**Background**

Workshops that sew sportswear, flags and costumes from printed fabric still cut much of it by hand. They order equipment from a catalogue and have no engineers of their own. They need an automatic flatbed cutting machine that finds the printed outlines, cuts them and presents the pieces for sorting. The maker is a sheet-metal and machining shop. It will build 300 machines a year, without moulds or press tools, and its own mills reach less than 3 m.

**Goals**

- Take cloth from the usual 1,600 mm printed rolls, and cut anywhere across that width and over 2,300 mm of length.
- Find the printed outlines over this whole area without the operator's help.
- Cut, notch and mark in one job. The operator can change the cutting tool.
- Hold up to 5 kg of cloth, up to 8 mm thick, without pins. Small pieces must stay put after they are cut free.
- Move the tools at 1,000 mm/s or more, and return to a point within 0.2 mm.
- Bring the cut pieces out onto at least 1,500 mm of sorting surface, 750 to 950 mm above the floor.

**Constraints**

- Floor area 5.8 x 4.0 m, operator's station included; ceiling 3.2 m.
- Mass 1,300 kg at most, for upper floors.
- Supply: 380 V three-phase, 9.5 kW, and workshop air at 6 bar.
- Indoors, up to 30 °C, in air full of lint, for one eight-hour shift a day.
- A stop control at each corner of the cutting bed and at the operator's station. No running blade or drawing-in point may be within reach unless its motion stops first.

---

**What the cloth asks for**

The cloth weighs little, so the hard cases are speed, reach and holding. A small piece must stay still after its last edge is cut, which clips at the cloth's rim can't do. Suction through the table can. At 0.3 bar, a sealed 50 x 50 mm piece is held by up to 0.03 x 2,500 = 75 N. Porous cloth gets less.

**Moving the tools, not the table**

A moving table would sweep 2 x 2.3 m. With 1.5 m for sorting it needs 6.1 m, and the floor allows 5.8 m. So the bed stands still, a gantry runs over it, and a porous felt belt carries the pieces onto a front extension.

For finding the print, a small camera on the head would need about eight passes, some 18 s without cutting. One overhead camera takes a single picture. With 45 megapixels and a 10 mm lens about 1,560 mm above the felt, one pixel covers roughly 0.7 mm. That is coarse, so the software must fit whole outlines.

**A frame that also carries air**

The side beams are welded 100 x 150 x 5 mm tube. The far one is also the vacuum main, between a 7.5 kW blower and four zone valves, so only zones in use draw air.

The deck is bonded aluminium: a 5 mm skin, ribs and a 3 mm floor. The same two sheets in steel would add about 0.0425 m³ x 5,150 kg/m³ = 219 kg and break the mass limit. The widest unsupported strip of skin is 170 mm. Fully covered at 0.3 bar it sees 0.03 x 170² / 8 x 6 / 5² = 26 MPa, or about 29 MPa between the holes.

Each X rail lies on seven welded seats with a shoulder. Seats and deck pads are milled in one setting after welding. That needs a 3 m gantry mill, so this operation goes outside.

**X and Y**

A 20 mm ball screw of 20 mm lead would turn at 3,000 rpm for 1,000 mm/s, but over 2.6 m it whirls near 400 rpm. Toothed belts have no such limit.

Each X side has a 400 W servo, a 5:1 gearbox and a 32-tooth pulley, which moves 160 mm a turn. At 1,200 mm/s the motors run at 1,200 / 160 x 5 x 60 = 2,250 rpm, under their 3,000. One motor would leave the far foot, 2,004 mm away, to be dragged by the beam. With two, each side homes on its own switch and squares the gantry.

Together they give 470 N steadily and 1,400 N at peak. The moving mass is about 60 kg, so that is 7.8 m/s² steadily. Braking from 1,200 mm/s takes 1.2² / (2 x 1,400 / 60) = 31 mm, and 46 mm lie between switch and buffer. Each belt clamp grips eight teeth, 700 / 8 = 88 N per tooth. The gearbox shaft is rated for 2,800 N across it, against 1,400 N of belt pull.

Y uses the same drive: 235 N for a head of about 17 kg. The extruded beam is 140 x 80 mm, its rail face 8 mm thick and routed flat. With I near 2.2 million mm⁴, the head bends it 167 x 2,074³ / (48 x 70,000 x 2.2 million) = 0.2 mm. The blade runs 2 mm into the felt, which covers this.

**Two tool stations**

A single station would need a tool change for every notch. Two stand 120 mm apart; the first carries the rotary blade and the pen, the second the notcher.

- **Lift:** a 100 W servo on a 4 mm lead gives about 450 N. The lift and its tool weigh about 40 N. The screw can run back, so the motor has a brake.
- **Steering:** a 3:1 belt gives 0.9 N m. The blade touches the felt on the steering axis, so even the blade's 16 N peak (0.3 N m / 19 mm), acting 1 mm off it, asks for only 0.016 N m. A slip ring and an air swivel let both stations turn endlessly.
- **Blade:** 150 W at 12,000 rpm is 0.12 N m, or 6 N at the rim of a 38 mm blade. It is driven through mitre gears in a fork that passes the 40 mm socket. The fork leaves 10 mm for cloth.

One set screw locks and clocks each tool. Spare drag-knife holders and a punch park on the console.

**Feeding the felt**

With the zones shut, felt and cloth drag about 37 x 9.81 x 0.3 = 109 N. The gantry's clamping bar presses on them with 4 x 100 N, which adds 400 x 0.3 = 120 N. Together that is about 14 N m at the roller. The worm gearmotor gives 35 N m. During a feed the gantry travels along, and a padded bar under it clamps the cloth to the felt.

Left open, the two return rollers under the extension would draw in a hand where the felt runs onto them. A welded sheet channel covers each, screwed to the roller's own hangers, and its edge leaves about 4 mm to the felt there.

**How the pieces are made**

At 300 a year, outer covers are laser-cut sheet, 1.5 or 2 mm thick, bent where needed. The bed frame is mostly sawn tube, welded in a jig. The head's plates and blocks are milled from 6061, with dowels where alignment matters. Shafts and the steering sleeves are turned and ground. Motors, gearboxes, rails, belts, blower, camera and drives are bought.

**Cables, assembly and service**

The electrical cabinet sits behind the rear panel. Leads run through bushed holes, an X chain beside the bed and a Y chain behind the beam.

The frame is welded and milled, then takes vacuum parts, X axis, deck and extension. The felt is threaded open and spliced in place. Cabinet, covers and the bench-built gantry follow, then portal and console. The vacuum filter has a hatch on thumb screws, and two jack screws tension and track the felt. Nothing in the blade drive is bonded, so its bearings can be changed.

**Check against the brief**

- Cutting area: met. There are 2,538 mm between the X switches, and both tools reach 1,620 mm across, with only 2 mm to spare at one edge.
- Finding outlines: to be tested. The view to the far end clears the portal beam by only about 15 mm.
- Cut, notch, mark and tool change: met. Blade, notcher and pen ride on one head, and the blade tool lifts out once its set screw, its stay's screw and its lead are loose.
- Cloth: 5 kg is part of the 37 kg that the feed moves, and 8 mm passes under the fork's 10 mm and the raised clamp's 12 mm; met. Holding porous cloth, with the blower held back as below, and cutting the thickest, are to be tested.
- Speed: met, 1,200 mm/s.
- Return within 0.2 mm: to be tested. Gearbox play of 5 arcmin is 0.04 mm at the belt.
- Sorting surface: met, about 1,750 mm long and 860 mm high.
- Space: met. Length is 5,165 mm, or 5,210 with the front roller run out; width 3,595 mm; height 2,886 mm. The guards still to come must keep within the 590 mm of length and 405 mm of width that are left.
- Mass: estimated at 1,173 kg without the guards called for below; met if weighing with them stays within 1,300 kg.
- Supply: air met at 6 bar; voltage met at 380 V if there is a neutral, which the 220 V parts need and the buyer has yet to confirm. The blower's rated 7.5 kW leaves at most 2.0 kW. Three axis motors, the head, controls and computer add up to 2.2 kW if all run at their rating together, so the draw must be measured. That is 9.7 kW before the motors' losses, over the 9.5, so the inverter is set to hold the blower to 5.5 kW, at some cost in suction. That leaves 9.5 - 5.5 - 2.2 = 1.8 kW for losses, and the measured draw decides whether the setting can change.
- 30 °C and lint: to be tested. I estimate 16 K of rise in the filtered cabinet.
- One-shift duty: to be tested. The pinion bearing's estimated life is just over 3,000 h, so it is a service part.
- Stop controls: met, five.
- Reach into moving parts: missed at the front roller, the brush and the X chain's bend, which are open. Fixed sheet guards must close them, which adds mass. Their shapes have to be worked out: the front roller's must follow its 50 mm of take-up, and the brush's must let the lint out. The Y motor travels in the X chain's lane, so there a bellows towed by the gantry must close the top. The Y chain's bend is open as well, and its guard on the beam must leave the bridge's path free. Behind the second return roller it is missed too: where the felt leaves it, the channel's edge stands 25 - 10.5 = 14.5 mm off, and a fingertip there can be pressed into the 5.5 mm between roller and channel, so this edge must come up by 10 mm. At the gantry, light barriers look across at most 66 mm ahead of the foremost tool part, the pen cylinder, and braking uses 31 mm, so reaction time and the blade's run-down must be measured. But braking takes 2 x 31 / 1,200 = 0.05 s, in which a hand at 2,000 mm/s comes 100 mm nearer, so 66 mm is too short and this is missed too. Their heads end 55 mm above the felt, so a flat hand can slip under, and under the arms at the sides too. In half a second of coasting the hand would come 1,000 mm, more than any arm here can cover, so the blade's driver has a brake resistor and brakes it under power, together with the axes. The arms must be longer, by an amount to be worked out from those times, and close the sides down to the bed; the heads must reach down to just above the thickest cloth, with the front stop buttons moved out of their beams. None of these guards and changes to the channel and the light barriers is in the model below yet, and they hold up its release.
- 300 a year: no moulds or press tools are needed; met. That the shop can build 25 a month isn't shown: the hours of welding, milling and assembly, and of the outside mill, must be added up.

Two more limits remain. Pushed sideways, the console tips at about 100 N at desk height, or 70 N at the monitor's top, unless its two M10 anchors are fitted. They come with the machine, and its instructions forbid using the console before they are fitted. The lift bearings' keepers stand about 600 N, so the drives' settings cap their 1,300 N peak at 500 N.

design.py (build123d, millimetres) builds the pieces and their assembly, and ends with product, the parts list, where each made piece names the folder of its shop programs. Its other words: bodies: what moves as one, the first standing still; joins: how the copies of a body hold; joints: a tree, each at 0 in the pose drawn; stops: copies that meet at the end of a range; couples: gears, screws, belts and cables; cables: drawn only; order: each copy with the way it comes from, and how far; show: about six seconds of the product at work; carries: the load of its use; yearly: how many are made in a year; spec: the ratings, loads, sizes and flows of such a product; drives: what moves each axis; tools: tool points with their payload. Part 1 of 7:

FILE: design.py
"""Flatbed knife cutter for printed fabric: vacuum bed with felt conveyor, gantry, twin tool head, camera portal and console."""
import math
from contextlib import contextmanager

from build123d import *


# Metric screws: coarse pitch, clearance hole, socket head, hexagon key
PITCH = {3: 0.5, 4: 0.7, 5: 0.8, 6: 1, 8: 1.25, 10: 1.5, 12: 1.75, 14: 2, 16: 2}
CLEAR = {3: 3.4, 4: 4.5, 5: 5.5, 6: 6.6, 8: 9, 10: 11, 12: 13.5, 14: 15.5}
HEAD_D = {3: 5.5, 4: 7, 5: 8.5, 6: 10, 8: 13, 14: 21}
KEY_AF = {3: 2.5, 4: 3, 5: 4, 6: 5, 8: 6, 14: 12}
BUTTON_HOLE = 22.5  # IEC 60947-5-1 panel hole
SKIN, PANEL = 1.5, 2  # the two sheet gauges
LEAD_IN, DRILL_POINT, REAM_STOCK = 0.5, 118, 0.2
TIGHT = 0.02  # interference of pressed rings and pins
LIGHT, SLIP = 0.01, 0.02  # interference or play at thin and miniature rings; play of dowels and pilots that go in by hand
RIVET_NUT, LONG_GRIP = {4: (6, 8.7), 5: (7, 9.8), 8: (11, 12.9)}, 2.5  # hole, and length once set; so much longer for walls over 3
BUSHES, BUSH_L = (18, 24, 32, 50), 12  # holes of the cable bushes
SMALL_WAY, CABLE_WAY, BUNDLE_WAY, LOOM_WAY = BUSHES

# Felt and bed; spans across the machine are measured outward from its middle
FELT_TOP, FELT_T, FELT_W = 860, 4, 1760
DECK_TOP = FELT_TOP - FELT_T
BED_FRONT, BED_L = 1830, 2960
BED_MID, BED_REAR = BED_FRONT + BED_L / 2, BED_FRONT + BED_L

# Welded frame, tubes as width, height, wall; places along the bed from its middle
SIDE_TUBE, SIDE_Y, SIDE_Z = (100, 150, 5), 980, 610
SIDE_TOP, SIDE_IN, SIDE_OUT = SIDE_Z + SIDE_TUBE[1], SIDE_Y - SIDE_TUBE[0] / 2, SIDE_Y + SIDE_TUBE[0] / 2
LEG_TUBE, LEG_XS, LEG_Z, FOOT_PLATE_T = (100, 100, 4), (-1270, 0, 1270), 120, 16
LOW_TUBE, LOW_Z = (60, 60, 3), 160
LOW_Y, LOW_TOP = SIDE_OUT - LOW_TUBE[0] / 2, LOW_Z + LOW_TUBE[1] / 2
LOW_L, STUB_L = LEG_XS[2] - LEG_TUBE[0], BED_L / 2 - LEG_XS[2] - LEG_TUBE[0] / 2
LOW_X, STUB_X = LEG_XS[2] / 2, (BED_L - STUB_L) / 2
TIE_XS, TIE_L, TIE_HOLES = (-STUB_X, 220, 520, 1170, STUB_X), 2 * (SIDE_OUT - LOW_TUBE[0]), (-700, 40, 300, 700)
CROSS_TUBE, CROSS_XS = (60, 100, 3), (-1444, -740, 0, 740, 1444)
SEAT_W, SEAT_H, SHOULDER_H, DECK_PAD, DECK_PAD_Y = 30, 20, 3.5, (50, 40, 10), 300  # seats and pads are milled on the welded frame
SEAT_PITCH, SEAT_GAP, SEAT_COUNT = 420, 2, 7
SKID_D, SKID_WALL, SKID_XS, SKID_Z = 30, 2, (-880, 140), 645
COVER_POST_TUBE, COVER_POST_Z, COVER_POST_XS, COVER_SCREW_ZS = (40, 40, 3), (645, 795), (-1380, -690, 0, 690, 1380), (670, 770)
COVER_Y = SIDE_OUT + COVER_POST_TUBE[1]

# Base panels and side covers
PANEL_Z, PANEL_SCREW_XS, PANEL_SCREW_ZS = (LEG_Z, 640), (150, 565, 705, 1120, STUB_X), (LOW_Z, 628)
LONG_PANEL, VENT_PANEL, SHORT_PANEL = (50, 1478), (50, 634), (636, 1478)
END_PANEL_W, END_SCREW_Y, END_SCREW_ZS = 1848, 903, (160, 380, 600)
GLANDS, LOOM_Z, PANEL_WAY_X = ((-835, 290), (860, 260)), 470, 110  # mains and air; the way out to the X chain
FAN_Y, FAN_ZS, FAN_SIZE, FAN_SCREWS, FAN_FILTER_T = 695, (320, 500), (120, 25), 105, 10  # air goes in on the near side and out on the far
AIR_AT, AIR_MODULE = (824, 430), (36, 50, 44)
SLOT_Y, COVER_BOTTOM = (1024, 1050), 590  # the slot that the gantry's foot runs in
STRIP_PLUG_AT, STRIP_PLUG_D = (1380, 960), 50  # over the X belts, for checking their tension

# Corner housings; x runs outward from the frame's end
HOUSING_Z, HOUSING_TOP_L, HOUSING_FOOT_L, HOUSING_R, HOUSING_IN = (110, 858), 385, 175, 110, 927
CORNER_T, CORNER_IN, CHEEK_Y, CHEEK_T, HOUSING_FOOT_SCREW = 10, 886, 930, 8, 145
CHEEK_IN, CHEEK_OUT = CHEEK_Y - CHEEK_T / 2, CHEEK_Y + CHEEK_T / 2
HOUSING_SCREW_ZS, HOUSING_Y = (200, 627, 790), (HOUSING_IN + COVER_Y) / 2
STOP_X, LAMP_AT, RESET_AT, ISOLATOR_AT, ISOLATOR_BOLTS = 165, (170, 600), (105, 600), (160, 420), 48
REAR_STOP_Z, NIP_GUARD_W, NIP_GAP = 640, 44, 4  # at the feeding end
GUARD_TUBE, GUARD_L, GUARD_AT, GUARD_ROOT_T = (60, 150, 2), 307, (140, 745), 6
GUARD_PLATE_Z, GUARD_SCREWS = (660, 761), [(x, z) for x in (-15, 15) for z in (-55, 5)]
WAY_Z, CHEEK_WAY, BRUSH_LEAD_Z = 300, (122, 740), 715  # cable ways
FRAME_EARTH, HOUSING_EARTH, PANEL_EARTH, EARTH_BOSS = (SIDE_Y, 230), (90, 230), (-640, 225), (16, 10)

# Vacuum deck of four zones
ZONE_L, DECK_SKIN_T, DECK_FLOOR_T, DECK_W = BED_L / 4, 5, 3, 1840
ZONE_XS = [(k - 1.5) * ZONE_L for k in range(4)]
DECK_TUBE, RIB_TUBE, RIB_L, RIB_XS = (50, 30, 2), (20, 30, 2), 1500, (-165, 0, 165)
DECK_BOTTOM = DECK_TOP - DECK_SKIN_T - DECK_TUBE[1] - DECK_FLOOR_T
DECK_SCREW_IN, DECK_SCREW_Y, CRUSH_D = 18, 903, 10  # spacers carry the screws' clamp through the tubes
DECK_SCREW_XS = [x + s * (ZONE_L / 2 - DECK_SCREW_IN) for x in ZONE_XS for s in (-1, 1)]
SUCTION_D, SUCTION_PITCH, SUCTION_COUNT = 5.5, 55, (12, 30)
PORT_D, PORT_Y, PORT_Z, VALVE_SCREW = 50, 830, 720, 44
GASKET_T, GASKET_GAP = 6, 4  # the deck squeezes the foam by a third
BLOWER_X, BLOWER_PORT, MOUNT_H, HOSE_D, OUTLET_L, OUTLET_WALL = (TIE_XS[1] + TIE_XS[2]) / 2, (85, 70), 20, 76, 60, 3  # the main is G2 1/2
MAIN_BORE, INLET_X, EXHAUST_X = HOSE_D - 2 * OUTLET_WALL, BLOWER_X + BLOWER_PORT[0], BLOWER_X - BLOWER_PORT[0]
HATCH_AT, HATCH_SIZE, HATCH_LAP = (760, 385), (440, 340), 24  # beside the filter's bucket
BLOWER_Z = LOW_TOP + MOUNT_H

# Extension table
EXT_X, EXT_W, EXT_H, EXT_SHEET_T = (145, BED_FRONT - CORNER_T), 40, 120, 4
EXT_L, EXT_MID = EXT_X[1] - EXT_X[0], sum(EXT_X) / 2
EXT_Y, EXT_Z = CHEEK_IN - EXT_W / 2, DECK_TOP - EXT_SHEET_T - EXT_H
EXT_SLOTS = (20, 60)
EXT_SLOT_ZS = [EXT_Z + v for v in EXT_SLOTS]
T_SLOT = ((4.1, 0), (4.1, 2.2), (8.2, 2.2), (8.2, 5), (4.2, 9))  # half of a slot 8: across, deep
CHEEK_SCREW_XS = (160, 280)
BEARER_TUBE, BEARER_L, BEARER_XS, BEARER_SCREW_Y = (40, 40, 2), 1768, (-390, 0, 390), 873
EXT_SHEET_W = 1790
EXT_LEG_X, EXT_LEG_Y, EXT_LEG_W, EXT_LEG_Z, EXT_LEG_SLOT = 330, 918, 60, (110, 698), 15
EXT_LEG_OUT = EXT_LEG_Y + EXT_LEG_W / 2
BRACKET_T, BRACKET_W, BRACKET_Z, BRACKET_RAIL_X, BRACKET_LEG_ZS = 5, 76, (570, 815), 20, (590, 660)
ROLLER_D, ROLLER_WALL, ROLLER_L, HUB_T, RIM_D, RIM_T, JOURNAL_D = 120, 3, FELT_W + 0.4, 20, 132, 8, 25
HUB_Y = ROLLER_L / 2 + RIM_T - HUB_T
ROLLER_Z, FRONT_ROLLER_X, REAR_ROLLER_OUT = DECK_TOP - ROLLER_D / 2, 75, 200
JOURNAL_L, DRIVE_END_D, DRIVE_END_L, HUB_BOSS, JOURNAL_COLLAR = 105, 18, 92, (50, 25), (30, 4)
JOURNAL_SEAT, JOURNAL_RUN, DRIVE_END_RUN = JOURNAL_D + 2 * TIGHT, JOURNAL_D - SLIP, DRIVE_END_D - SLIP  # pressed into the hub; slid into bearing and gearbox
UNIT_BOLTS, UNIT_T = 99, 14  # flange bearing unit UCFL205
TRACK_PLATE_X, TRACK_SCREW_XS, TAKE_UP = (-70, 163), (82, 104), (-5, 45)  # from the roller's axis; with the hangers, 1% of the felt
JACK_Y, JACK_Z, JACK_LUG_X, JACK_LUG_H, JACK_L = 910, 762, (25, 45), 25, 100
JACK_STOP_LEG, JACK_STOP_W, JACK_STOP_SCREW = 50, 38, 25
CAP_X, CAP_Y, CAP_Z, CAP_H, CAP_R, CAP_SCREW_X = (-85, 165), (900, 988), 774, 144, 25, 28
HANGER_XS, HANGER_W, HANGER_L, RETURN_D = (590, 1410), 35, 192, 50
RETURN_ROLLERS = ((HANGER_XS[0], 570), (HANGER_XS[1], 635), (BED_REAR + 70, 689))
RETURN_GUARD, RETURN_GUARD_END, RETURN_GUARD_SCREWS = (32, -10.5, -16.5), (-28, 52), (22, 42)  # from the roller's axis; the edges leave 4 where the felt runs in
BRUSH_X, BRUSH_Z, BRUSH_D, BRUSH_PLATE_H, BRUSH_SCREW, BRUSH_BOLTS = 238, 615, 103, 76, 22, 48
COMB_X, COMB_BAR = 180, (12, 30)
TORQUE_ARM, SPACER_L, TORQUE_BUSH = (25, -101), 41, (20, 14)  # from the rear roller's axis

# Profile rails: width, height, waist, hole pitch, screw, counterbore depth; blocks: height, width, length, steel length, holes along, across, deep
RAIL_20, BLOCK_20 = (20, 17.5, 14.6, 60, 5, 8.5), (30, 44, 77.5, 50.5, 36, 32, 6)
RAIL_15, BLOCK_15 = (15, 15, 11, 60, 4, 5.3), (28, 34, 61.4, 39.4, 26, 26, 5)
RAIL_MINI, BLOCK_MINI = (15, 10, 12.6, 40, 3, 4.5), (16, 32, 42, 26.7, 20, 25, 4)

# Belt drives of X and Y: HTD 5M, 32 teeth, 25 wide
PULLEY_TEETH, BELT_PITCH, PULLEY_R, PULLEY_FLANGE_R, BELT_W, BELT_T, BELT_OFF = 32, 5, 24.9, 28.5, 25, 1.7, 26
GEARBOX_PILOT, GEARBOX_BOLTS = 50, 70 / math.sqrt(2)  # 60 frame: spigot 50, bolt circle 70
CLAMP_SIZE, CLAMP_HOLES, BACKING_T = (41.8, 44, 8), (25, 32), 6  # clamp plate for HTD 5M, 25 wide
X_CLAMP_XS = (-25, 25)  # a plate for each end of an X belt
SLIDE_X, SLIDE_W, SLIDE_T, SLIDE_SLOT, STUD_L = (-50, 48), 44, 10, (36, 13), 29.8
STUD_D, STUD_COLLAR, IDLER_WEB = 12 - LIGHT, 2, 12  # g6 in the 6001 bearings; the width between them
X_RAIL_L, X_RAIL_Y, X_RAIL_Z, X_BLOCK = 2920, 1002, SIDE_TOP + SEAT_H, 105
SHOE_L, SHOE_Y, SHOE_T, SHOE_Z = 290, (-66, 44), 12, X_RAIL_Z + BLOCK_20[0]
X_PULLEY_Z, X_DRIVE_OUT, X_IDLER_OUT, X_BELT_Y = SHOE_Z + SHOE_T + CLAMP_SIZE[2] - PULLEY_R, 60, 70, CHEEK_OUT + BELT_OFF
BUFFER_L, SWITCH_OUT, SWITCH_TAIL = 20, 27, 16  # the switches are set 1 short of what passes over them
X_BUFFER, X_SWITCH, SWITCH_LUG, SWITCH_WAY = (X_RAIL_Y, 814), (66, 1038, SHOE_Z - 1 - SWITCH_OUT), (76, 20, 8), (1046, 735)  # 46 to brake in

# Gantry; x from the beam's middle, z from its underside
GANTRY_X, BEAM_Z, X_RANGE = 2110, 920, (-95, 2495)
BEAM_W, BEAM_H, BEAM_L, BEAM_WALL, BEAM_FACE_T, BEAM_RIB_X, BEAM_PORT_ZS = 140, 80, 2384, 4, 8, 38, (7, 73)
POST_Y, POST_T, POST_L, POST_LOW_XS, POST_TOP_XS, LOW_DOWEL, TOP_DOWEL = 1037, 18, 130, (-45, 0, 45), (-53, 0, 53), 22, 26
POST_H = BEAM_Z - SHOE_Z - SHOE_T
Y_RAIL_L, Y_RAIL_ZS, Y_BLOCK, Y_DRIVE, Y_IDLER, Y_SWITCH = 2060, (17, 63), 85, -1145, 1125, 995
Y_OVERRUN, STOP_BLOCK, STOP_BLOCK_X, STOP_BLOCK_SCREWS = 35, (25, 60, 32), -43, (32, 52)  # 30 to brake in beyond the switches
BEAM_COVER_X, BEAM_COVER_TOP, BEAM_COVER_LIP, BEAM_COVER_SCREWS, BEAM_COVER_SCREW_Z = -92, 130, 96, range(-1100, 1101, 440), 70
BEVEL_W, BEVEL_SLOPE, BEVEL_R = 24, 35, 4
END_PLATE_T, END_PLATE_X, END_PLATE_Z = 8, (-98, 82), (-3, 144)
ARM_TUBE, ARM_L, ARM_Z, BARRIER_L, BARRIER_SCREW = (30, 120, 2), 610, 57, 70, (15, -40)
BEAM_WAY_X, BEAM_WAY_D, BEAM_EXIT_Y = 53, 18, -1072
SHROUD_Y, SHROUD_Z, SHROUD_SCREWS, SHROUD_SCREW_Z = (-BEAM_L / 2, -1090), (-180, 50), (-1160, -1110), 30
PRESS_X, PRESS_YS, PRESS_BAR, PAD_T = -20, (-850, -280, 280, 850), (30, 8), 3
PRESS_W, PRESS_H, PRESS_ROD, PRESS_BOLTS = 29, 33.5, 3.5, 10  # compact cylinder CQ2B16-15
PRESS_LIFT = BEAM_Z - PRESS_H - PRESS_ROD - PRESS_BAR[1] - PAD_T - FELT_TOP  # the pad lands with 3 of the stroke to spare
GUIDE_YS, GUIDE_BUSH, GUIDE_PIN = [y - math.copysign(32, y) for y in PRESS_YS], (12, 16, 20), (11.97, 35)  # they take the feed's drag off the rods

# Energy chains: width, height, rise between the runs
X_CHAIN, X_CHAIN_Y, X_BEND, X_CHAIN_LOW = (96, 35, 198), -1138, 3520, 100
X_TRAY_X, X_TRAY_W, X_TRAY_Z = (3280, 4870), 120, 565
X_CHAIN_Z = X_TRAY_Z + PANEL + (X_CHAIN[1] + X_CHAIN[2]) / 2
Y_CHAIN, Y_CHAIN_X, Y_BEND, Y_CHAIN_LOW = (70, 25, 125), 125, 565, 365
Y_TRAY_Y, Y_TRAY_W, Y_TRAY_Z, Y_TRAY_SCREWS, Y_TRAY_SCREW_Z = (-1050, 1180), 98, 45, range(-860, 1141, 500), 22
Y_CHAIN_Z = Y_TRAY_Z + (Y_CHAIN[1] + Y_CHAIN[2]) / 2
CHAIN_EAR, CHAIN_TAB, CHAIN_END_L, BEND_LINKS = 8, 12, 24, 7
RISER_X, RISER_TOP, LEAD_PITCH = 120, 15, 7.5

# Head; x from the tool axes, y from the carriage's middle, z from the holders' underside
TOOL_X, HEAD_Y, HEAD_Z, Y_TRAVEL = 1900, -205, 1006, 870  # either tool covers the 1600 field
TOOL_RISE, LIFT_RANGE = 25, (-27, 10)  # at the lowest, the edges stand 2 deep in the felt
STATIONS = (-68, 52)
CARRIAGE_T, CARRIAGE_W, CARRIAGE_Z = 12, 240, (-92, 164)
CARRIAGE_BACK = GANTRY_X - BEAM_W / 2 - BLOCK_15[0] - TOOL_X
CARRIAGE_FACE = CARRIAGE_BACK - CARRIAGE_T
CARRIAGE_WAY, BRIDGE_EARTH = (26, 125), (230, -80)
TONGUE_Y, TONGUE_W, TONGUE_T, TONGUE_SCREW = -12, 60, 8, 12
Y_BELT_X, Y_BELT_Z = GANTRY_X - TOOL_X - PULLEY_R - BELT_T, BEAM_Z + BEAM_H + BELT_OFF - HEAD_Z
BRIDGE_L, BRIDGE_W, BRIDGE_T, BRIDGE_Z, BRIDGE_SCREWS, BRIDGE_COVER_H, BRIDGE_COVER_SCREWS = 268, 230, 10, 54, (-55, 0, 60), 95, (30, 160)
TOW_PLATE, TOW_SCREWS = (86, 76), 60
HOOD_X, HOOD_Z, HOOD_SCREW_ZS, HOOD_WAY, HOOD_SLOT = 52, (96, 274), (110, 130), (35, 240), (56, 16)
HOOD_SEAM, TIE_BAR, TIE_BAR_AT, TIE_BAR_SCREWS = 1, (5, 56, 10), (38, 260), 44
HEAD_BOARD, HEAD_BOARD_AT, BASE_BOARD, BOARD_MARGIN, STANDOFF_H, BOARD_T = (90, 70), (110, -45), (180, 90), 5, 10, 1.6
OUTPUTS = ("zone 1", "zone 2", "zone 3", "zone 4", "brush", "pen", "presser", "notcher", "lamps", "signal")
BASE_PLUGS = {"supply": (-81, 0), "control": (81, 0), **{name: (22 * (k % 5 - 1.5), 36 if k < 5 else -36) for k, name in enumerate(OUTPUTS)}}
HEAD_PLUGS = {"supply": (-36, 0), "control": (36, 0), "brake 1": (14, -26), "brake 2": (14, 26)}

# One tool station; x and y from its tool axis
HOLDER_R, HOLDER_H, HOLDER_BACK, HOLDER_FRONT_SCREW = 38, 54, 76, 18
LIFT_RAIL_Y, LIFT_RAIL_Z, LIFT_RAIL_L, LIFT_BLOCK_ZS = -22, 20, 150, (-6, 60)
LIFT_PLATE_Y, LIFT_PLATE_Z, HOLDER_SCREWS = (-40, 6), (-27, 81), ((-30, 27), (0, 10), (0, 44))
PIN_D, PIN_L, RAIL_PIN_OUT, MOUNT_PIN = 4, 12, 3.5, 10  # dowels that locate the rail, its blocks, the holder and both mounts
RAIL_PINS = [(LIFT_RAIL_Y - (RAIL_MINI[0] + PIN_D) / 2, LIFT_RAIL_Z + s * (LIFT_RAIL_L / 2 - 9)) for s in (-1, 1)]
HOLDER_PINS, BLOCK_PINS = [(LIFT_RAIL_Y, z) for z in (8, 46)], [(LIFT_RAIL_Y + (BLOCK_MINI[1] + PIN_D) / 2, z) for z in LIFT_BLOCK_ZS]
LIFT_STOP, LIFT_STOP_Y, LIFT_STOP_SCREWS, LIFT_STOP_Z = (25, 20, 26), 6, (-7, -19), LIFT_PLATE_Z[0] + LIFT_RANGE[0] - PAD_T
HOME_SWITCH_L, LIFT_HOME, INDEX_D = 22, (-1, LIFT_PLATE_Z[1] + LIFT_RANGE[1] - 3), 8.5
STAY_X, STAY_D, STAY_DEPTH, STAY_LS = 43, 6, 15, (200, 85)  # the rods that hold slip ring and air swivel still
BALL_SCREW_AT, BALL_SCREW_LEAD, NUT_BOLTS = (76, 34), 4, 32 / math.sqrt(2)  # 12 x 4 ball screw
THRUST_Z, THRUST_H, LIFT_MOTOR_Z, LIFT_MOUNT_T, LIFT_MOUNT_W, LIFT_MOUNT_SCREW = 84, 20, 154, 10, 54, 22
THRUST_W, THRUST_PROUD, KEEPER_T, KEEPER_SCREW, BALL_SCREW_L = 14, 0.2, 3, 21, 129
THRUST_SEAT = THRUST_Z + THRUST_H + THRUST_PROUD - THRUST_W
SERVO_PILOT, SERVO_BOLT, SERVO_FLAT = 30, 46 / 2 / math.sqrt(2), 3.5  # 40 frame: spigot 30, bolt circle 46, shaft 8 with a flat
STEER_AT, STEER_Z, STEER_FOOT, STEER_SCREW_YS = (26, 56), 80, (46, 55), (46, 66)
STEER_TRAVEL = (-2.5, 1.5)  # of the mount in its slots, to fit and to tension the belt
STEER_TEETH, STEER_R = (24, 72), (11.1, 34)  # HTD 3M
SLEEVE_D, SLEEVE_H, SOCKET_D, RING_D, RING_W, TOOL_SCREW_Z = 50, 88, 40, 65, 7, 82.5  # tool socket 40 H7
TOOL_D, TOOL_BOTTOM, TOOL_FLANGE_T = SOCKET_D - 0.04, -61, 8
SPINDLE_Y, SPINDLE_D, SPINDLE_BODY, SPINDLE_FLAT, SPINDLE_TOP, BLADE_MOTOR_EAR, BLADE_PILOT = 11.7, 4, 5, 1.6, 79, 28.5, 14
COUPLING_SCREW_ZS = (SPINDLE_TOP - 5, SPINDLE_TOP + 7)
BLADE_D, BLADE_BORE, BLADE_T = 38, 8, 0.6  # it passes through the socket, and 10 of cloth pass under the fork
AXLE_Z = FELT_TOP + TOOL_RISE + BLADE_D / 2 - HEAD_Z
BLADE_RING, FAR_RING, SHIM_T, WAVE_GAP = (12, 4), (7, 2.5), 0.2, 0.8  # bearings 604 and MR74; shims set the mesh
FORK_W, FORK_Y, FORK_CORNER, FORK_NOSE, FORK_FLANGE_T, GEAR_ROOM = 22, (1.9, 19.4), (4.4, 16.5), -7, 6, 11.2
FORK_SCREWS, FORK_PINS = [(x, -5) for x in (-6, 6)], [(x, -12) for x in (-7.5, 7.5)]
GEAR_COVER_T, GEAR_COVER_SCREWS, BLADE_COLLAR, BLADE_CAP_H = 1.2, [(x, 23) for x in (-8, 8)], 10, 4
MITRE_MODULE, MITRE_TEETH, PINION_SCREW_Z, SPINDLE_SEAT = 0.5, 20, 7.8, 11
NOTCH_NOSE, INSERT_FLAT, PEN_X, PEN_STROKE, PEN_HOLDER_L, PEN_SOCKET = -91, 2.5, -48, 20, 60, 42
AIR_WAY_Z = TOOL_BOTTOM + 16

# Electrical cabinet behind the rear panel
CABINET_D, CABINET_W, CABINET_H = 340, 1540, 440
CABINET_X, CABINET_Z = BED_REAR + CORNER_T - CABINET_D, LOW_TOP + CABINET_H / 2
OPENING, DOOR_LAP, DOOR_FLANGE, DOOR_SEAL_W, WELD_NUT_PILOT = (1180, 390), 33, 16, 10, 7
DOOR_SCREWS = [(y, s * (OPENING[1] / 2 + 20)) for y in range(-600, 601, 400) for s in (-1, 1)]
ENTRY_AT, ENTRY_COUNT, ENTRY_PITCH, ENTRY_LAP, ENTRY_T = (-675, 20), (5, 10), 22, 16, 6
PLATE_SIZE, PLATE_BOSS, PLATE_SCREWS = (380, 1160, 3), (16, 15), [(u, v) for u in (-170, 170) for v in (-550, 0, 550)]

# Units on its upright plate, as length, width, height and their places: up from the plate's middle, and toward the near side
UNITS = {
    "Inverter": ((240, 140, 170), [(0, -470)]),
    "Mains filter": ((200, 70, 80), [(60, -330)]),
    "Earth bar": ((60, 90, 30), [(-125, -335)]),
    "Axis drive": ((160, 45, 150), [(90, 60 * k - 230) for k in range(4)]),
    "Head drive": ((150, 40, 130), [(90, 55 * k + 45) for k in range(4)]),
    "Blade driver": ((110, 35, 75), [(90, 265)]),
    "Power supply": ((215, 115, 50), [(0, 355)]),
    "Motion controller": ((200, 110, 40), [(0, 480)]),
    "Inverter breaker": ((90, 54, 75), [(-110, -240)]),
    "Contactor": ((90, 55, 95), [(-110, -165)]),
    "Breaker": ((90, 72, 75), [(-110, -70)]),
    "Branch breakers": ((90, 90, 75), [(-110, 75)]),
    "Safety relay": ((100, 45, 115), [(-110, 155)]),
}
UNIT_EAR, BASE_BOARD_AT, EARTH_AT, VALVE_BLOCK = 8, (-96, 238), (-165, -430), (170, 70, 60)

# Camera portal
PORTAL_X, PORTAL_Y, PORTAL_TOP, PORTAL_TUBE = 2650, 1600, 2440, (100, 100, 2)
PORTAL_UNDER = PORTAL_TOP - PORTAL_TUBE[1]
FLOOR_TUBE, FLOOR_L, FLOOR_Z, FLOOR_FOOT_X, FLOOR_PAD = (100, 60, 3), 850, 80, 375, (60, 12)
FLOOR_TOP = FLOOR_Z + FLOOR_TUBE[1] / 2
GUSSET_T, GUSSET_L, GUSSET_KNEE, GUSSET_BOLTS = 4, 330, 120, (-240, -80)
BOLT_SLEEVE = (14, 2.5)  # diameter and wall
LIGHT_TUBE, LIGHT_L, LIGHT_Y, LIGHT_SCREW, LAMP_L, LAMP_D, LAMP_RISE, CLIP_XS, CLIP_EAR = (40, 40, 2), 2700, 900, 25, 2560, 20, 22, (-1180, -600, 600, 1180), 16
MAST_W, MAST_H, MAST_PLATE, MAST_SCREWS = 40, 440, (90, 110, 6), (60, 80)
CAMERA_Y, CAMERA_Z, CAMERA_PLATE_T, CAMERA_SCREW = 45, 2710, 4, 85

# Console; x from the front of its base, y from the column's middle
CONSOLE_AT, CONSOLE_BASE, CONSOLE_BASE_R = (1450, -1512, 0), (660, 385, 10), 50
COLUMN_X, COLUMN_W, COLUMN_TOP = (77, 340), 250, 975
DOOR_TOP, DOOR_BAR, DOOR_SCREW_ZS, WINDOW_W, WINDOW_Z = 890, 15, (35, 370, 690), 135, (285, 620)
DOOR_SCREW_Y = COLUMN_W / 2 - PANEL - DOOR_BAR / 2
SKIRT_X, SKIRT_W, SKIRT_TOP = (255, 285, 385), 310, 495
POD_Z, POD_BROW, POD_SLOPE, POD_L, POD_SKIRT, POD_SCREWS = (715, 1085), 950, 26, 500, 940, ((200, 957), (310, 957))
POD_RIDGE = (POD_Z[1] - POD_BROW) / math.tan(math.radians(POD_SLOPE))
SCREEN_UP, SCREEN_SIZE, SCREEN_BODY, SCREEN_SCREWS, POD_STOP_UP = 140, (148, 205), (110, 170), (126, 186), 262
RACK_X, RACK_SIZE, RACK_SCREW, SOCKET_X, SOCKET_YS = 350, (50, 205, 3), 90, 440, (-80, -10, 70)
TRAY_W, TRAY_FRONT, TRAY_STEP, TRAY_Z, TRAY_SCREW_YS, TRAY_SCREW_Z, TRIM_SCREW_XS = 297, 30, 195, (985, 1050), (-110, 10, 115), 1015, (80, 265, 450)
TRAY_Y = -(COLUMN_W + TRAY_W) / 2 - 2 * PANEL
POCKET_X, POCKET_SIZE, POCKET_DEPTH = 305, (110, 225), 30
MONITOR_POST, MONITOR_POST_AT, MONITOR_POST_L, MONITOR_FOOT, MONITOR_Z = (40, 40, 2), (425, -156), 370, (100, 50, 4), 1403
SPARE_L, SPARE_SHANK, DOUBLER = SLEEVE_H - NOTCH_NOSE, SLEEVE_H - TOOL_BOTTOM, ((-55, 67), (-174, 26), 5)  # as long as the notcher
PUNCH_H, PUNCH_TOP, PUNCH_SCREW_Z, CLIP_SLOT = 85, 68, 60, 1.1
RACK_YS, POCKET_RIM = range(-60, 61, 40), 12
MONITOR_SIZE, VESA, VESA_T, MONITOR_FOOT_SCREW = (35, 510, 305), 100, 3, 37  # VESA 100

# Circlip DIN 471 of the punch spindle
CLIP_T = 1  # ring thickness
CLIP_LUG = 3.3  # height of the lugs, across the ring
CLIP_B = 1.8  # ring's width opposite the gap
CLIP_HOLE = 1.7  # plier holes
CLIP_WIDE = 3.4  # width of a lug, along the ring
CLIP_GROOVE = 11.5  # groove diameter
CLIP_GAP = 3.3  # gap between the lugs, fitted

X, Y, Z = Vector(1, 0, 0), Vector(0, 1, 0), Vector(0, 0, 1)
WAYS = {"x": X, "y": Y, "z": Z}
SIDES = (-1, 1)
ORIGIN = (0, 0, 0)
CUT = Mode.SUBTRACT
ON_BASE = (Align.CENTER, Align.CENTER, Align.MIN)


# ---------------------------------------------------------------- features

def about(size, middle=0):
    """The span of that size about a middle."""
    return middle - size / 2, middle + size / 2


def grid(a, b, u=0, v=0):
    """The four points of a hole pattern a x b."""
    return [(u + i * a / 2, v + j * b / 2) for i in SIDES for j in SIDES]


def oblong(u, v, r=0):
    """The corners of a rectangle over two spans."""
    return [(u[0], v[0], r), (u[1], v[0], r), (u[1], v[1], r), (u[0], v[1], r)]


def at(point, z=Z, x=None):
    """A place with its z and x turned those ways."""
    return Plane(point, x_dir=x if x is not None else (Y if abs(z.X) > 0.1 else X), z_dir=z).location


def sketch_plane(axis, level):
    return {"x": Plane.YZ.offset(level), "y": Plane.XZ.offset(-level), "z": Plane.XY.offset(level)}[axis]


def prism(axis, span, corners, mode=Mode.ADD):
    """Sketches an outline of corners (u, v, radius) and extrudes it over a span of the axis."""
    with BuildSketch(sketch_plane(axis, span[0])) as outline:
        Polygon(*[c[:2] for c in corners], align=None)
        for corner in corners:
            if len(corner) > 2 and corner[2]:
                fillet(outline.vertices().sort_by_distance((*corner[:2], 0))[0], corner[2])
    extrude(outline.sketch, amount=span[1] - span[0], dir=WAYS[axis], mode=mode)


def block(x, y, z, mode=Mode.ADD):
    with Locations((x[0], y[0], z[0])):
        Box(x[1] - x[0], y[1] - y[0], z[1] - z[0], align=Align.MIN, mode=mode)


def slots(axis, span, centres, length, width, angle=0, mode=CUT):
    with BuildSketch(sketch_plane(axis, span[0])) as outline:
        with Locations(*centres):
            SlotOverall(length, width, rotation=angle)
    extrude(outline.sketch, amount=span[1] - span[0], dir=WAYS[axis], mode=mode)


def shifted(path, t):
    """A line of corners moved t to its left, each with the way that it turns (1: left)."""
    runs = [Vector(b[0] - a[0], b[1] - a[1]).normalized() for a, b in zip(path, path[1:])]
    out = []
    for corner, a, b in zip(path, runs[:1] + runs, runs + runs[-1:]):
        step = Z.cross(a + b) * (t / (1 + a.dot(b)))
        out.append((corner[0] + step.X, corner[1] + step.Y, (a.cross(b).Z > 1e-6) - (a.cross(b).Z < -1e-6)))
    return out


def folded(axis, span, path, t):
    """Bent sheet that lies to the left of a line of corners (u, v, inner radius); the radius is t if left out."""
    near, far = [], []
    for corner, (u, v, turn) in zip(path, shifted(path, t)):
        r = corner[2] if len(corner) > 2 else t
        near.append((*corner[:2], abs(turn) * (r + t * (turn > 0))))
        far.append((u, v, abs(turn) * (r + t * (turn < 0))))
    prism(axis, span, near + far[::-1])


def tube(axis, span, size):
    """Rectangular hollow section about the axis, with corners of twice its wall."""
    w, h, wall = size
    prism(axis, span, oblong(about(w), about(h), 2 * wall))
    prism(axis, span, oblong(about(w - 2 * wall), about(h - 2 * wall), wall), CUT)


def profile(axis, span, section):
    """An extruded aluminium section: its outline, less its voids."""
    prism(axis, span, section[0])
    for void in section[1:]:
        prism(axis, span, void, CUT)


def turned(corners, mode=Mode.ADD):
    """Revolves a half section of corners (r, z) about z."""
    with BuildSketch(Plane.XZ) as half:
        Polygon(*corners, align=None)
    revolve(half.sketch, Axis.Z, mode=mode)


def boss(points, way, d, length, mode=Mode.ADD):
    with Locations(*[at(p, way) for p in points]):
        Cylinder(d / 2, length, align=ON_BASE, mode=mode)


def drill(points, way, d, depth):
    boss(points, way, d, depth, CUT)


def tap(points, way, d, depth):
    """Blind threads, drilled three pitches deeper."""
    drill(points, way, d, depth)
    drill(points, way, d - PITCH[d], depth + 3 * PITCH[d])


def counterbore(points, way, d, depth, through):
    drill(points, way, CLEAR[d], through)
    drill(points, way, HEAD_D[d] + 1, depth)


def mouth(points, way, d, size=LEAD_IN):
    """A chamfer of 45 degrees on the mouths of holes."""
    with Locations(*[at(p, way) for p in points]):
        Cone(d / 2 + size, d / 2, size, align=ON_BASE, mode=CUT)


def countersink(points, way, d, through):
    """For ISO 10642 heads."""
    drill(points, way, CLEAR[d], through)
    mouth(points, way, CLEAR[d], (2.24 * d - CLEAR[d]) / 2)


def seat(points, way, d, depth):
    """A reamed or bored seat with its lead-in."""
    drill(points, way, d, depth)
    mouth(points, way, d)


def nut_holes(points, way, d, wall):
    """For countersunk rivet nuts."""
    seat(points, way, RIVET_NUT[d][0], wall)


def pointed_hole(point, way, d, depth):
    drill([point], way, d, depth)
    with Locations(at(Vector(point) + way * depth, way)):
        Cone(d / 2, 0, d / 2 / math.tan(math.radians(DRILL_POINT / 2)), align=ON_BASE, mode=CUT)


def shaft_flat(distance, span, mode=CUT):
    """A flat on the -x side of a shaft along z."""
    block((-distance - 1, -distance), about(2 * distance), span, mode)


def polygon(across, count):
    return [(across / 2 * math.cos(2 * math.pi * k / count), across / 2 * math.sin(2 * math.pi * k / count)) for k in range(count)]


def hexagon(flats):
    return polygon(flats / math.cos(math.pi / 6), 6)


def t_slot(u, v, du, dv):
    """The corners of a slot at (u, v) in a face that runs along (du, dv), metal on its left."""
    half = [(-a, d) for a, d in T_SLOT] + list(T_SLOT[::-1])
    return [(u + a * du - d * dv, v + a * dv + d * du) for a, d in half]


def slotted_square(w, places):
    corners = []
    for du, dv in ((1, 0), (0, 1), (-1, 0), (0, -1)):
        corners.append(((dv - du) * w / 2, (-du - dv) * w / 2))
        for s in places:
            corners += t_slot(dv * w / 2 + s * du, -du * w / 2 + s * dv, du, dv)
    return corners


def band(axis, span, wheels, t):
    """A closed belt round wheels (u, v, r) taken anticlockwise; a negative radius bears on its back."""
    with BuildSketch(sketch_plane(axis, span[0])) as loop:
        for grow, mode in ((t, Mode.ADD), (0, CUT)):
            rims = [(Vector(u, v), r + grow - t * (r < 0)) for u, v, r in wheels]
            runs = []
            for (a, ra), (b, rb) in zip(rims, rims[1:] + rims[:1]):
                out = (b - a).normalized().rotate(Axis.Z, -math.degrees(math.acos((ra - rb) / (b - a).length)))
                runs.append((a + out * ra, b + out * rb))
            with BuildLine():
                for (start, end), following in zip(runs, runs[1:] + runs[:1]):
                    Line(start, end)
                    TangentArc(end, following[0], tangent=end - start)
            make_face(mode=mode)
    extrude(loop.sketch, amount=span[1] - span[0], dir=WAYS[axis])


def rail_holes(rail, length):
    count = int((length - 14) // rail[3]) + 1
    return [(k - (count - 1) / 2) * rail[3] for k in range(count)]


# ---------------------------------------------------------------- sections and outlines that pieces share

LEDGE = EXT_H - BEARER_TUBE[1]
EXT_SECTION = [
    [(-20, 0), *t_slot(0, 0, 1, 0), (20, 0), *[c for v in EXT_SLOTS for c in t_slot(20, v, 0, 1)], (20, EXT_H), (-20, EXT_H),
     (-20, LEDGE), (-45, LEDGE), (-45, LEDGE - 7), (-20, LEDGE - 7)],
    [(-17, 3), (-11, 3), (-11, 7), (-6, 12), (8, 12), (8, 26), (13, 31), (17, 31), (17, 49), (13, 49), (8, 54), (8, 66), (13, 71), (17, 71), (17, 75), (-17, 75)],
    oblong((-17, 17), (78, EXT_H - 3)),
]
LEG_SECTION = [slotted_square(EXT_LEG_W, (-EXT_LEG_SLOT, EXT_LEG_SLOT)),
               *[[(u * c - v * s, u * s + v * c) for u, v in ((10, -7), (16, -13), (18, -13), (18, 13), (16, 13), (10, 7))] for c, s in ((1, 0), (0, 1), (-1, 0), (0, -1))]]
MAST_SECTION = [slotted_square(MAST_W, (0,))]


def beam_void(x0, x1, port0, port1):
    """A cell of the beam, notched where a screw port stands on a rib."""
    low, high, step, rise = BEAM_WALL, BEAM_H - BEAM_WALL, 3, 8
    right = [(x1 - step, low), (x1 - step, low + rise), (x1, low + rise + step), (x1, high - rise - step), (x1 - step, high - rise), (x1 - step, high)]
    left = [(x0 + x1 - u, BEAM_H - v) for u, v in right]
    return (right if port1 else [(x1, low), (x1, high)]) + (left if port0 else [(x0, high), (x0, low)])


RIB_IN, RIB_OUT = about(BEAM_WALL, BEAM_RIB_X)
BEAM_SECTION = [oblong(about(BEAM_W), (0, BEAM_H)), beam_void(BEAM_FACE_T - BEAM_W / 2, -RIB_OUT, False, True),
                beam_void(-RIB_IN, RIB_IN, True, True), beam_void(RIB_OUT, BEAM_W / 2 - BEAM_WALL, True, False)]
BEAM_PORTS = [(s * BEAM_RIB_X, z) for s in SIDES for z in BEAM_PORT_ZS]
HOUSING_LINE = [(0, HOUSING_Z[0]), (HOUSING_FOOT_L, HOUSING_Z[0], SKIN), (HOUSING_TOP_L, HOUSING_Z[1], HOUSING_R - SKIN), (0, HOUSING_Z[1])]
CAP_LINE = [(CAP_X[1], CAP_H / 2), (CAP_X[0], CAP_H / 2, CAP_R - SKIN), (CAP_X[0], -CAP_H / 2, CAP_R - SKIN), (CAP_X[1], -CAP_H / 2)]
POD_LINE = [(POD_L, POD_SKIRT), (POD_L, POD_Z[1], PANEL), (POD_RIDGE, POD_Z[1], 20), (0, POD_BROW, 45), (0, POD_Z[0], 20), (COLUMN_X[0] - 7, POD_Z[0])]
TRAY_LINE = [(POD_L, TRAY_Z[0]), (POD_L, POD_Z[1], PANEL), (TRAY_STEP, POD_Z[1], PANEL), (TRAY_STEP, TRAY_Z[1], PANEL), (TRAY_FRONT, TRAY_Z[1], PANEL), (TRAY_FRONT, TRAY_Z[0])]
SKIRT_LINE = [(SKIRT_X[0], -COLUMN_W / 2 - SKIN), (SKIRT_X[1], -SKIRT_W / 2), (SKIRT_X[2], -SKIRT_W / 2),
              (SKIRT_X[2], SKIRT_W / 2), (SKIRT_X[1], SKIRT_W / 2), (SKIRT_X[0], COLUMN_W / 2 + SKIN)]


def outside(line, t):
    """The outline of the plate that closes a bent sheet."""
    return [(*c[:2], c[2] + t if len(c) > 2 else 0) for c in line]


# ---------------------------------------------------------------- bed frame

def make_side_beam():
    with BuildPart() as p:
        tube("x", about(BED_L), SIDE_TUBE)
        z = PANEL_SCREW_ZS[1] - SIDE_Z - SIDE_TUBE[1] / 2
        drill([(s * x, SIDE_TUBE[0] / 2, z) for s in SIDES for x in PANEL_SCREW_XS], -Y, 5, SIDE_TUBE[2])
    return p.part


def make_manifold_beam():  # the far side beam is the vacuum main
    w, h, wall = SIDE_TUBE
    with BuildPart() as p:
        add(make_side_beam())
        z = PORT_Z - SIDE_Z - h / 2
        drill([(x, -w / 2, z) for x in ZONE_XS], Y, PORT_D, wall)
        drill([(x + s * VALVE_SCREW, -w / 2, z) for x in ZONE_XS for s in SIDES], Y, 5, wall)
        drill([(INLET_X, 0, -h / 2)], Z, MAIN_BORE, wall)
    return p.part


def round_tube(d, wall, length):
    with BuildPart() as p:
        boss([ORIGIN], Z, d, length)
        drill([ORIGIN], Z, d - 2 * wall, length)
    return p.part


def make_outlet_stub():
    return round_tube(HOSE_D, OUTLET_WALL, OUTLET_L)


def make_felt_skid():  # keeps the return run off the blower
    return round_tube(SKID_D, SKID_WALL, 2 * SIDE_IN)


def make_frame_leg():
    with BuildPart() as p:
        tube("z", (0, SIDE_Z - LEG_Z), LEG_TUBE)
    return p.part


def make_foot_plate():
    with BuildPart() as p:
        prism("z", (-FOOT_PLATE_T, 0), oblong(about(LEG_TUBE[0]), about(LEG_TUBE[1]), 8))
        drill([ORIGIN], -Z, 16, FOOT_PLATE_T)
    return p.part


def make_lower_rail():
    with BuildPart() as p:
        tube("x", about(LOW_L), LOW_TUBE)
        nut_holes([(x - LOW_X, LOW_TUBE[0] / 2, 0) for x in PANEL_SCREW_XS[:-1]], -Y, 5, LOW_TUBE[2])
    return p.part


def make_lower_stub():
    with BuildPart() as p:
        tube("x", about(STUB_L), LOW_TUBE)
        nut_holes([(0, LOW_TUBE[0] / 2, 0)], -Y, 5, LOW_TUBE[2])
    return p.part


def make_lower_tie():
    with BuildPart() as p:
        tube("y", about(TIE_L), LOW_TUBE)
        nut_holes([(0, y, LOW_TUBE[1] / 2) for y in TIE_HOLES], -Z, 8, LOW_TUBE[2])
    return p.part


def make_cross_beam():
    with BuildPart() as p:
        tube("y", about(2 * SIDE_IN), CROSS_TUBE)
    return p.part


def make_deck_pad():  # carries the deck parallel to the rails
    length, width, t = DECK_PAD
    with BuildPart() as p:
        block(about(length), about(width), (-t, 0))
        drill([(s * DECK_SCREW_IN, 0, 0) for s in SIDES], -Z, 5, t)
    return p.part


def make_rail_seat():  # the rail lies on bare steel, against a shoulder
    length = about(SEAT_PITCH - SEAT_GAP)
    with BuildPart() as p:
        block(length, about(SEAT_W), (-SEAT_H, SHOULDER_H))
        block(length, (-RAIL_20[0] / 2, SEAT_W / 2), (0, SHOULDER_H), CUT)
        tap([(x, 0, 0) for x in rail_holes(RAIL_20, SEAT_PITCH)], -Z, 5, 10)
    return p.part


def make_cover_post():
    with BuildPart() as p:
        tube("z", (0, COVER_POST_Z[1] - COVER_POST_Z[0]), COVER_POST_TUBE)
        nut_holes([(0, COVER_POST_TUBE[1] / 2, z - COVER_POST_Z[0]) for z in COVER_SCREW_ZS], -Y, 5, COVER_POST_TUBE[2])
    return p.part


def make_corner_plate():  # closes the side beam and carries the housing
    face, through = CORNER_T / 2, about(CORNER_T)
    with BuildPart() as p:
        block(through, (CORNER_IN, COVER_Y), (HOUSING_Z[0] + PANEL, DECK_TOP))
        slots("x", through, [(X_BELT_Y, X_PULLEY_Z + s * (PULLEY_R + BELT_T / 2)) for s in SIDES], BELT_W + 14, 12)
        drill([(face, SIDE_Y, WAY_Z)], -X, LOOM_WAY, CORNER_T)
        drill([(face, END_SCREW_Y, z) for z in END_SCREW_ZS] + [(face, CHEEK_OUT + SLIDE_T / 2, X_PULLEY_Z)], -X, 5, CORNER_T)
        drill([(face, *X_BUFFER), (face, *FRAME_EARTH)], -X, 6, CORNER_T)
        drill([(face, *SWITCH_WAY)], -X, SMALL_WAY, CORNER_T)
        tap([(0, COVER_Y, z) for z in HOUSING_SCREW_ZS], -Y, 5, 10)
        tap([(0, END_SCREW_Y, DECK_TOP)], -Z, 5, 13)
    return p.part


def make_switch_lug():
    length, width, t = SWITCH_LUG
    with BuildPart() as p:
        block((0, length), about(width), (-t, 0))
        drill([(X_SWITCH[0], 0, 0)], -Z, 8, t)  # M8 x 1
    return p.part


def cheek_blank():
    corners, foot = shifted(HOUSING_LINE, PANEL), HOUSING_Z[0] + SKIN
    prism("y", about(CHEEK_T), [(CORNER_T, foot), (corners[1][0], foot, 4), (*corners[2][:2], HOUSING_R - PANEL), (CORNER_T, corners[3][1])])
    tap([(HOUSING_FOOT_SCREW, 0, foot)], Z, 4, 10)


def make_front_cheek():  # inner wall of the housing; carries the extension rail and the idler
    face = CHEEK_T / 2
    with BuildPart() as p:
        cheek_blank()
        drill([(x, face, z) for x in CHEEK_SCREW_XS for z in EXT_SLOT_ZS], -Y, CLEAR[6], CHEEK_T)
        drill([(X_IDLER_OUT + SLIDE_SLOT[0], face, X_PULLEY_Z + s * SLIDE_SLOT[1]) for s in SIDES], -Y, 5, CHEEK_T)
        drill([(CHEEK_WAY[0], face, BRUSH_LEAD_Z)], -Y, SMALL_WAY, CHEEK_T)
    return p.part


def make_rear_cheek():  # carries the X gearbox and the driven roller
    face = CHEEK_T / 2
    with BuildPart() as p:
        cheek_blank()
        slots("y", about(CHEEK_T), [(REAR_ROLLER_OUT, ROLLER_Z + 50)], 130, JOURNAL_D + 5, 90)
        drill([(X_DRIVE_OUT, face, X_PULLEY_Z)], -Y, GEARBOX_PILOT + 0.3, CHEEK_T)
        drill([(x, face, z) for x, z in grid(GEARBOX_BOLTS, GEARBOX_BOLTS, X_DRIVE_OUT, X_PULLEY_Z)], -Y, CLEAR[5], CHEEK_T)
        drill([(x, face, ROLLER_Z) for x in about(UNIT_BOLTS, REAR_ROLLER_OUT)], -Y, CLEAR[14], CHEEK_T)
        drill([(REAR_ROLLER_OUT + TORQUE_ARM[0], face, ROLLER_Z + TORQUE_ARM[1])], -Y, 8, CHEEK_T)
        drill([(RETURN_ROLLERS[2][0] - BED_REAR, face, RETURN_ROLLERS[2][1])], -Y, CLEAR[8], CHEEK_T)
        drill([(CHEEK_WAY[0], face, CHEEK_WAY[1])], -Y, CABLE_WAY, CHEEK_T)
    return p.part


# ---------------------------------------------------------------- vacuum deck

def make_deck_skin():
    with BuildPart() as p:
        block(about(ZONE_L), about(2 * CORNER_IN - 2), (-DECK_SKIN_T, 0))
        drill([place.position for place in GridLocations(SUCTION_PITCH, SUCTION_PITCH, *SUCTION_COUNT)], -Z, SUCTION_D, DECK_SKIN_T)
    return p.part


def make_deck_floor():
    with BuildPart() as p:
        block(about(ZONE_L), about(DECK_W), (0, DECK_FLOOR_T))
        drill([(0, PORT_Y, 0)], Z, PORT_D, DECK_FLOOR_T)
        drill([(x, y, 0) for x, y in grid(ZONE_L - 2 * DECK_SCREW_IN, 2 * DECK_SCREW_Y)], Z, CLEAR[6], DECK_FLOOR_T)
    return p.part


def make_deck_edge():
    with BuildPart() as p:
        tube("x", about(BED_L), DECK_TUBE)
        drill([(x, DECK_SCREW_Y - (DECK_W - DECK_TUBE[0]) / 2, DECK_TUBE[1] / 2) for x in DECK_SCREW_XS], -Z, CRUSH_D + 0.2, DECK_TUBE[1])
    return p.part


def make_deck_divider():
    with BuildPart() as p:
        tube("y", about(DECK_W - 2 * DECK_TUBE[0]), DECK_TUBE)
    return p.part


def make_deck_rib():  # stops short of the edges, so that air passes round it
    with BuildPart() as p:
        tube("y", about(RIB_L), RIB_TUBE)
    return p.part


def make_deck_strip():
    with BuildPart() as p:
        block(about(BED_L), (CORNER_IN - DECK_SCREW_Y, SLOT_Y[0] - DECK_SCREW_Y), (-DECK_SKIN_T, 0))
        countersink([(x, 0, 0) for x in DECK_SCREW_XS], -Z, 5, DECK_SKIN_T)
        drill([(s * STRIP_PLUG_AT[0], STRIP_PLUG_AT[1] - DECK_SCREW_Y, 0) for s in SIDES], -Z, STRIP_PLUG_D, DECK_SKIN_T)
    return p.part

# ---------------------------------------------------------------- covers of the bed

def make_side_cover():
    with BuildPart() as p:
        folded("x", about(BED_L - 2), [(SKIN, COVER_BOTTOM - DECK_TOP), (SKIN, 0), (SLOT_Y[1] - COVER_Y, 0)], SKIN)
        drill([(x, 0, z - DECK_TOP) for x in COVER_POST_XS for z in COVER_SCREW_ZS], Y, CLEAR[6], SKIN)
    return p.part


def base_panel(span):
    block(span, about(SKIN), (0, PANEL_Z[1] - PANEL_Z[0]))
    drill([(x, SKIN / 2, z - PANEL_Z[0]) for x in PANEL_SCREW_XS if span[0] < x < span[1] for z in PANEL_SCREW_ZS], -Y, CLEAR[6], SKIN)


def make_long_panel():
    with BuildPart() as p:
        base_panel(LONG_PANEL)
    return p.part


def make_short_panel():
    with BuildPart() as p:
        base_panel(SHORT_PANEL)
    return p.part


def make_vent_panel():
    with BuildPart() as p:
        base_panel(VENT_PANEL)
        slots("y", about(SKIN), [(sum(VENT_PANEL) / 2 + 150 * i, 110 + 24 * j) for i in (-1, 0, 1) for j in range(8)], 120, 8)  # cooling air
        drill([(PANEL_WAY_X, SKIN / 2, LOOM_Z - PANEL_Z[0])], -Y, LOOM_WAY, SKIN)
    return p.part


HATCH_SCREWS = grid(HATCH_SIZE[0] + HATCH_LAP, HATCH_SIZE[1] - HATCH_LAP, HATCH_AT[0], HATCH_AT[1] - PANEL_Z[0])


def hatch_outline(lap):
    return oblong(about(HATCH_SIZE[0] + 2 * lap, HATCH_AT[0]), about(HATCH_SIZE[1] + 2 * lap, HATCH_AT[1] - PANEL_Z[0]), 12)


def make_exhaust_panel():
    with BuildPart() as p:
        base_panel(LONG_PANEL)
        drill([(EXHAUST_X, SKIN / 2, BLOWER_Z + BLOWER_PORT[1] - PANEL_Z[0])], -Y, HOSE_D + 12, SKIN)
        prism("y", about(SKIN), hatch_outline(0), CUT)
        nut_holes([(x, SKIN / 2, z) for x, z in HATCH_SCREWS], -Y, 5, SKIN)
    return p.part


def make_filter_hatch():
    with BuildPart() as p:
        prism("y", (0, SKIN), hatch_outline(HATCH_LAP))
        drill([(x, 0, z) for x, z in HATCH_SCREWS], Y, CLEAR[6], SKIN)
    return p.part


def make_front_panel():
    with BuildPart() as p:
        block((0, SKIN), about(END_PANEL_W), (0, PANEL_Z[1] - PANEL_Z[0]))
        drill([(0, s * END_SCREW_Y, z - PANEL_Z[0]) for s in SIDES for z in END_SCREW_ZS], X, CLEAR[6], SKIN)
    return p.part


FAN_PLACES = [(s * FAN_Y, z) for s in SIDES for z in FAN_ZS]


def make_rear_panel():  # the cabinet's front
    middle = CABINET_Z - PANEL_Z[0]
    with BuildPart() as p:
        add(make_front_panel())
        prism("x", (0, SKIN), oblong(about(OPENING[0]), about(OPENING[1], middle), 5), CUT)
        drill([(0, y, middle + z) for y, z in DOOR_SCREWS], X, WELD_NUT_PILOT + 0.1, SKIN)
        drill([(0, y, z - PANEL_Z[0]) for y, z in GLANDS], X, 25.5, SKIN)
        drill([(0, AIR_AT[0], z - PANEL_Z[0]) for z in about(VALVE_BLOCK[0] + 2 * UNIT_EAR, AIR_AT[1])], X, CLEAR[4], SKIN)
        drill([(0, y, z - PANEL_Z[0]) for y, z in FAN_PLACES], X, FAN_SIZE[0] - 6, SKIN)
        drill([(0, *point) for y, z in FAN_PLACES for point in grid(FAN_SCREWS, FAN_SCREWS, y, z - PANEL_Z[0])], X, CLEAR[4], SKIN)
    return p.part


CABINET_LINE = [(CABINET_D, CABINET_H / 2), (0, CABINET_H / 2, SKIN), (0, -CABINET_H / 2, SKIN), (CABINET_D, -CABINET_H / 2)]
CABINET_FEET = [(BED_MID + x - CABINET_X, y, SKIN - CABINET_H / 2) for x in TIE_XS[3:] for y in TIE_HOLES[::3]]
ENTRY_SIZE = [n * ENTRY_PITCH for n in ENTRY_COUNT]
ENTRY_SCREWS = grid(ENTRY_SIZE[0] + ENTRY_LAP, ENTRY_SIZE[1] + ENTRY_LAP, *ENTRY_AT)
ENTRY_WAYS = [(ENTRY_AT[0] + way.position.X, ENTRY_AT[1] + way.position.Y) for way in GridLocations(ENTRY_PITCH, ENTRY_PITCH, *ENTRY_COUNT).local_locations]


def entry_outline(lap):
    return oblong(*[about(size + 2 * lap, middle) for size, middle in zip(ENTRY_SIZE, ENTRY_AT)], 4)


def make_cabinet_shell():  # floor, back and roof
    with BuildPart() as p:
        folded("y", about(CABINET_W), CABINET_LINE, SKIN)
        prism("x", (0, SKIN), entry_outline(0), CUT)
        drill([(0, y, z) for y, z in ENTRY_SCREWS], X, CLEAR[4], SKIN)
        drill(CABINET_FEET, -Z, CLEAR[10], SKIN)
    return p.part


def make_cabinet_end():
    with BuildPart() as p:
        prism("y", about(SKIN), outside(CABINET_LINE, SKIN))
    return p.part


def make_cabinet_door():
    low, high = about(OPENING[1] + 2 * DOOR_LAP)
    with BuildPart() as p:
        folded("y", about(OPENING[0] + 2 * DOOR_LAP), [(DOOR_FLANGE, high), (0, high), (0, low), (DOOR_FLANGE, low)], SKIN)
        drill([(0, y, z) for y, z in DOOR_SCREWS], X, CLEAR[6], SKIN)
    return p.part


HOUSING_SLOPE = Vector(HOUSING_TOP_L - HOUSING_FOOT_L, 0, HOUSING_Z[1] - HOUSING_Z[0]).normalized()
REAR_STOP = at(Vector(HOUSING_FOOT_L, 0, HOUSING_Z[0]) + HOUSING_SLOPE * ((REAR_STOP_Z - HOUSING_Z[0]) / HOUSING_SLOPE.Z), Y.cross(HOUSING_SLOPE))


def housing_wrap(button):
    folded("y", about(COVER_Y - HOUSING_IN), HOUSING_LINE, SKIN)
    notches = [(HOUSING_FOOT_SCREW, y) for y in about(COVER_Y - HOUSING_IN)]  # one slides under a screw in the cheek
    slots("z", about(2 * SKIN, HOUSING_Z[0]), notches, 2 * (CHEEK_Y - HOUSING_IN) + CLEAR[4], CLEAR[4], 90)
    drill([button.position], -button.z_axis.direction, BUTTON_HOLE, 2 * SKIN)


def make_rear_wrap():  # its stop button faces whoever feeds the cloth
    with BuildPart() as p:
        housing_wrap(REAR_STOP)
    return p.part


def make_front_wrap():
    with BuildPart() as p:
        housing_wrap(Pos(STOP_X, 0, HOUSING_Z[1]))
    return p.part


def make_nip_guard():  # closes the gap between the felt's edge and the cheek, round both rear rollers
    (x, z), foot = RETURN_ROLLERS[2], CORNER_T + SKIN
    big, small = [d / 2 + FELT_T + NIP_GAP for d in (ROLLER_D, RETURN_D)]
    reach = Vector(BED_REAR + REAR_ROLLER_OUT - x, ROLLER_Z - z)
    half_slope = math.tan((math.atan2(reach.Y, reach.X) - math.asin((big - small) / reach.length)) / 2)
    with BuildPart() as p:
        folded("y", about(NIP_GUARD_W), [(-CORNER_T / 2, ROLLER_Z + big), (REAR_ROLLER_OUT + big / half_slope, ROLLER_Z + big, big),
                                         (x - BED_REAR + small * half_slope, z - small, small), (foot, z - small), (foot, END_SCREW_ZS[2] - 12)], SKIN)
        drill([(CORNER_T / 2, 0, ROLLER_Z + big)], Z, CLEAR[6], SKIN)
        drill([(foot, 0, END_SCREW_ZS[2])], X, CLEAR[6], SKIN)
    return p.part


def make_housing_side():
    with BuildPart() as p:
        prism("y", about(SKIN), outside(HOUSING_LINE, SKIN))
        drill([(CORNER_T / 2, SKIN / 2, z) for z in HOUSING_SCREW_ZS], -Y, CLEAR[5], SKIN)
    return p.part
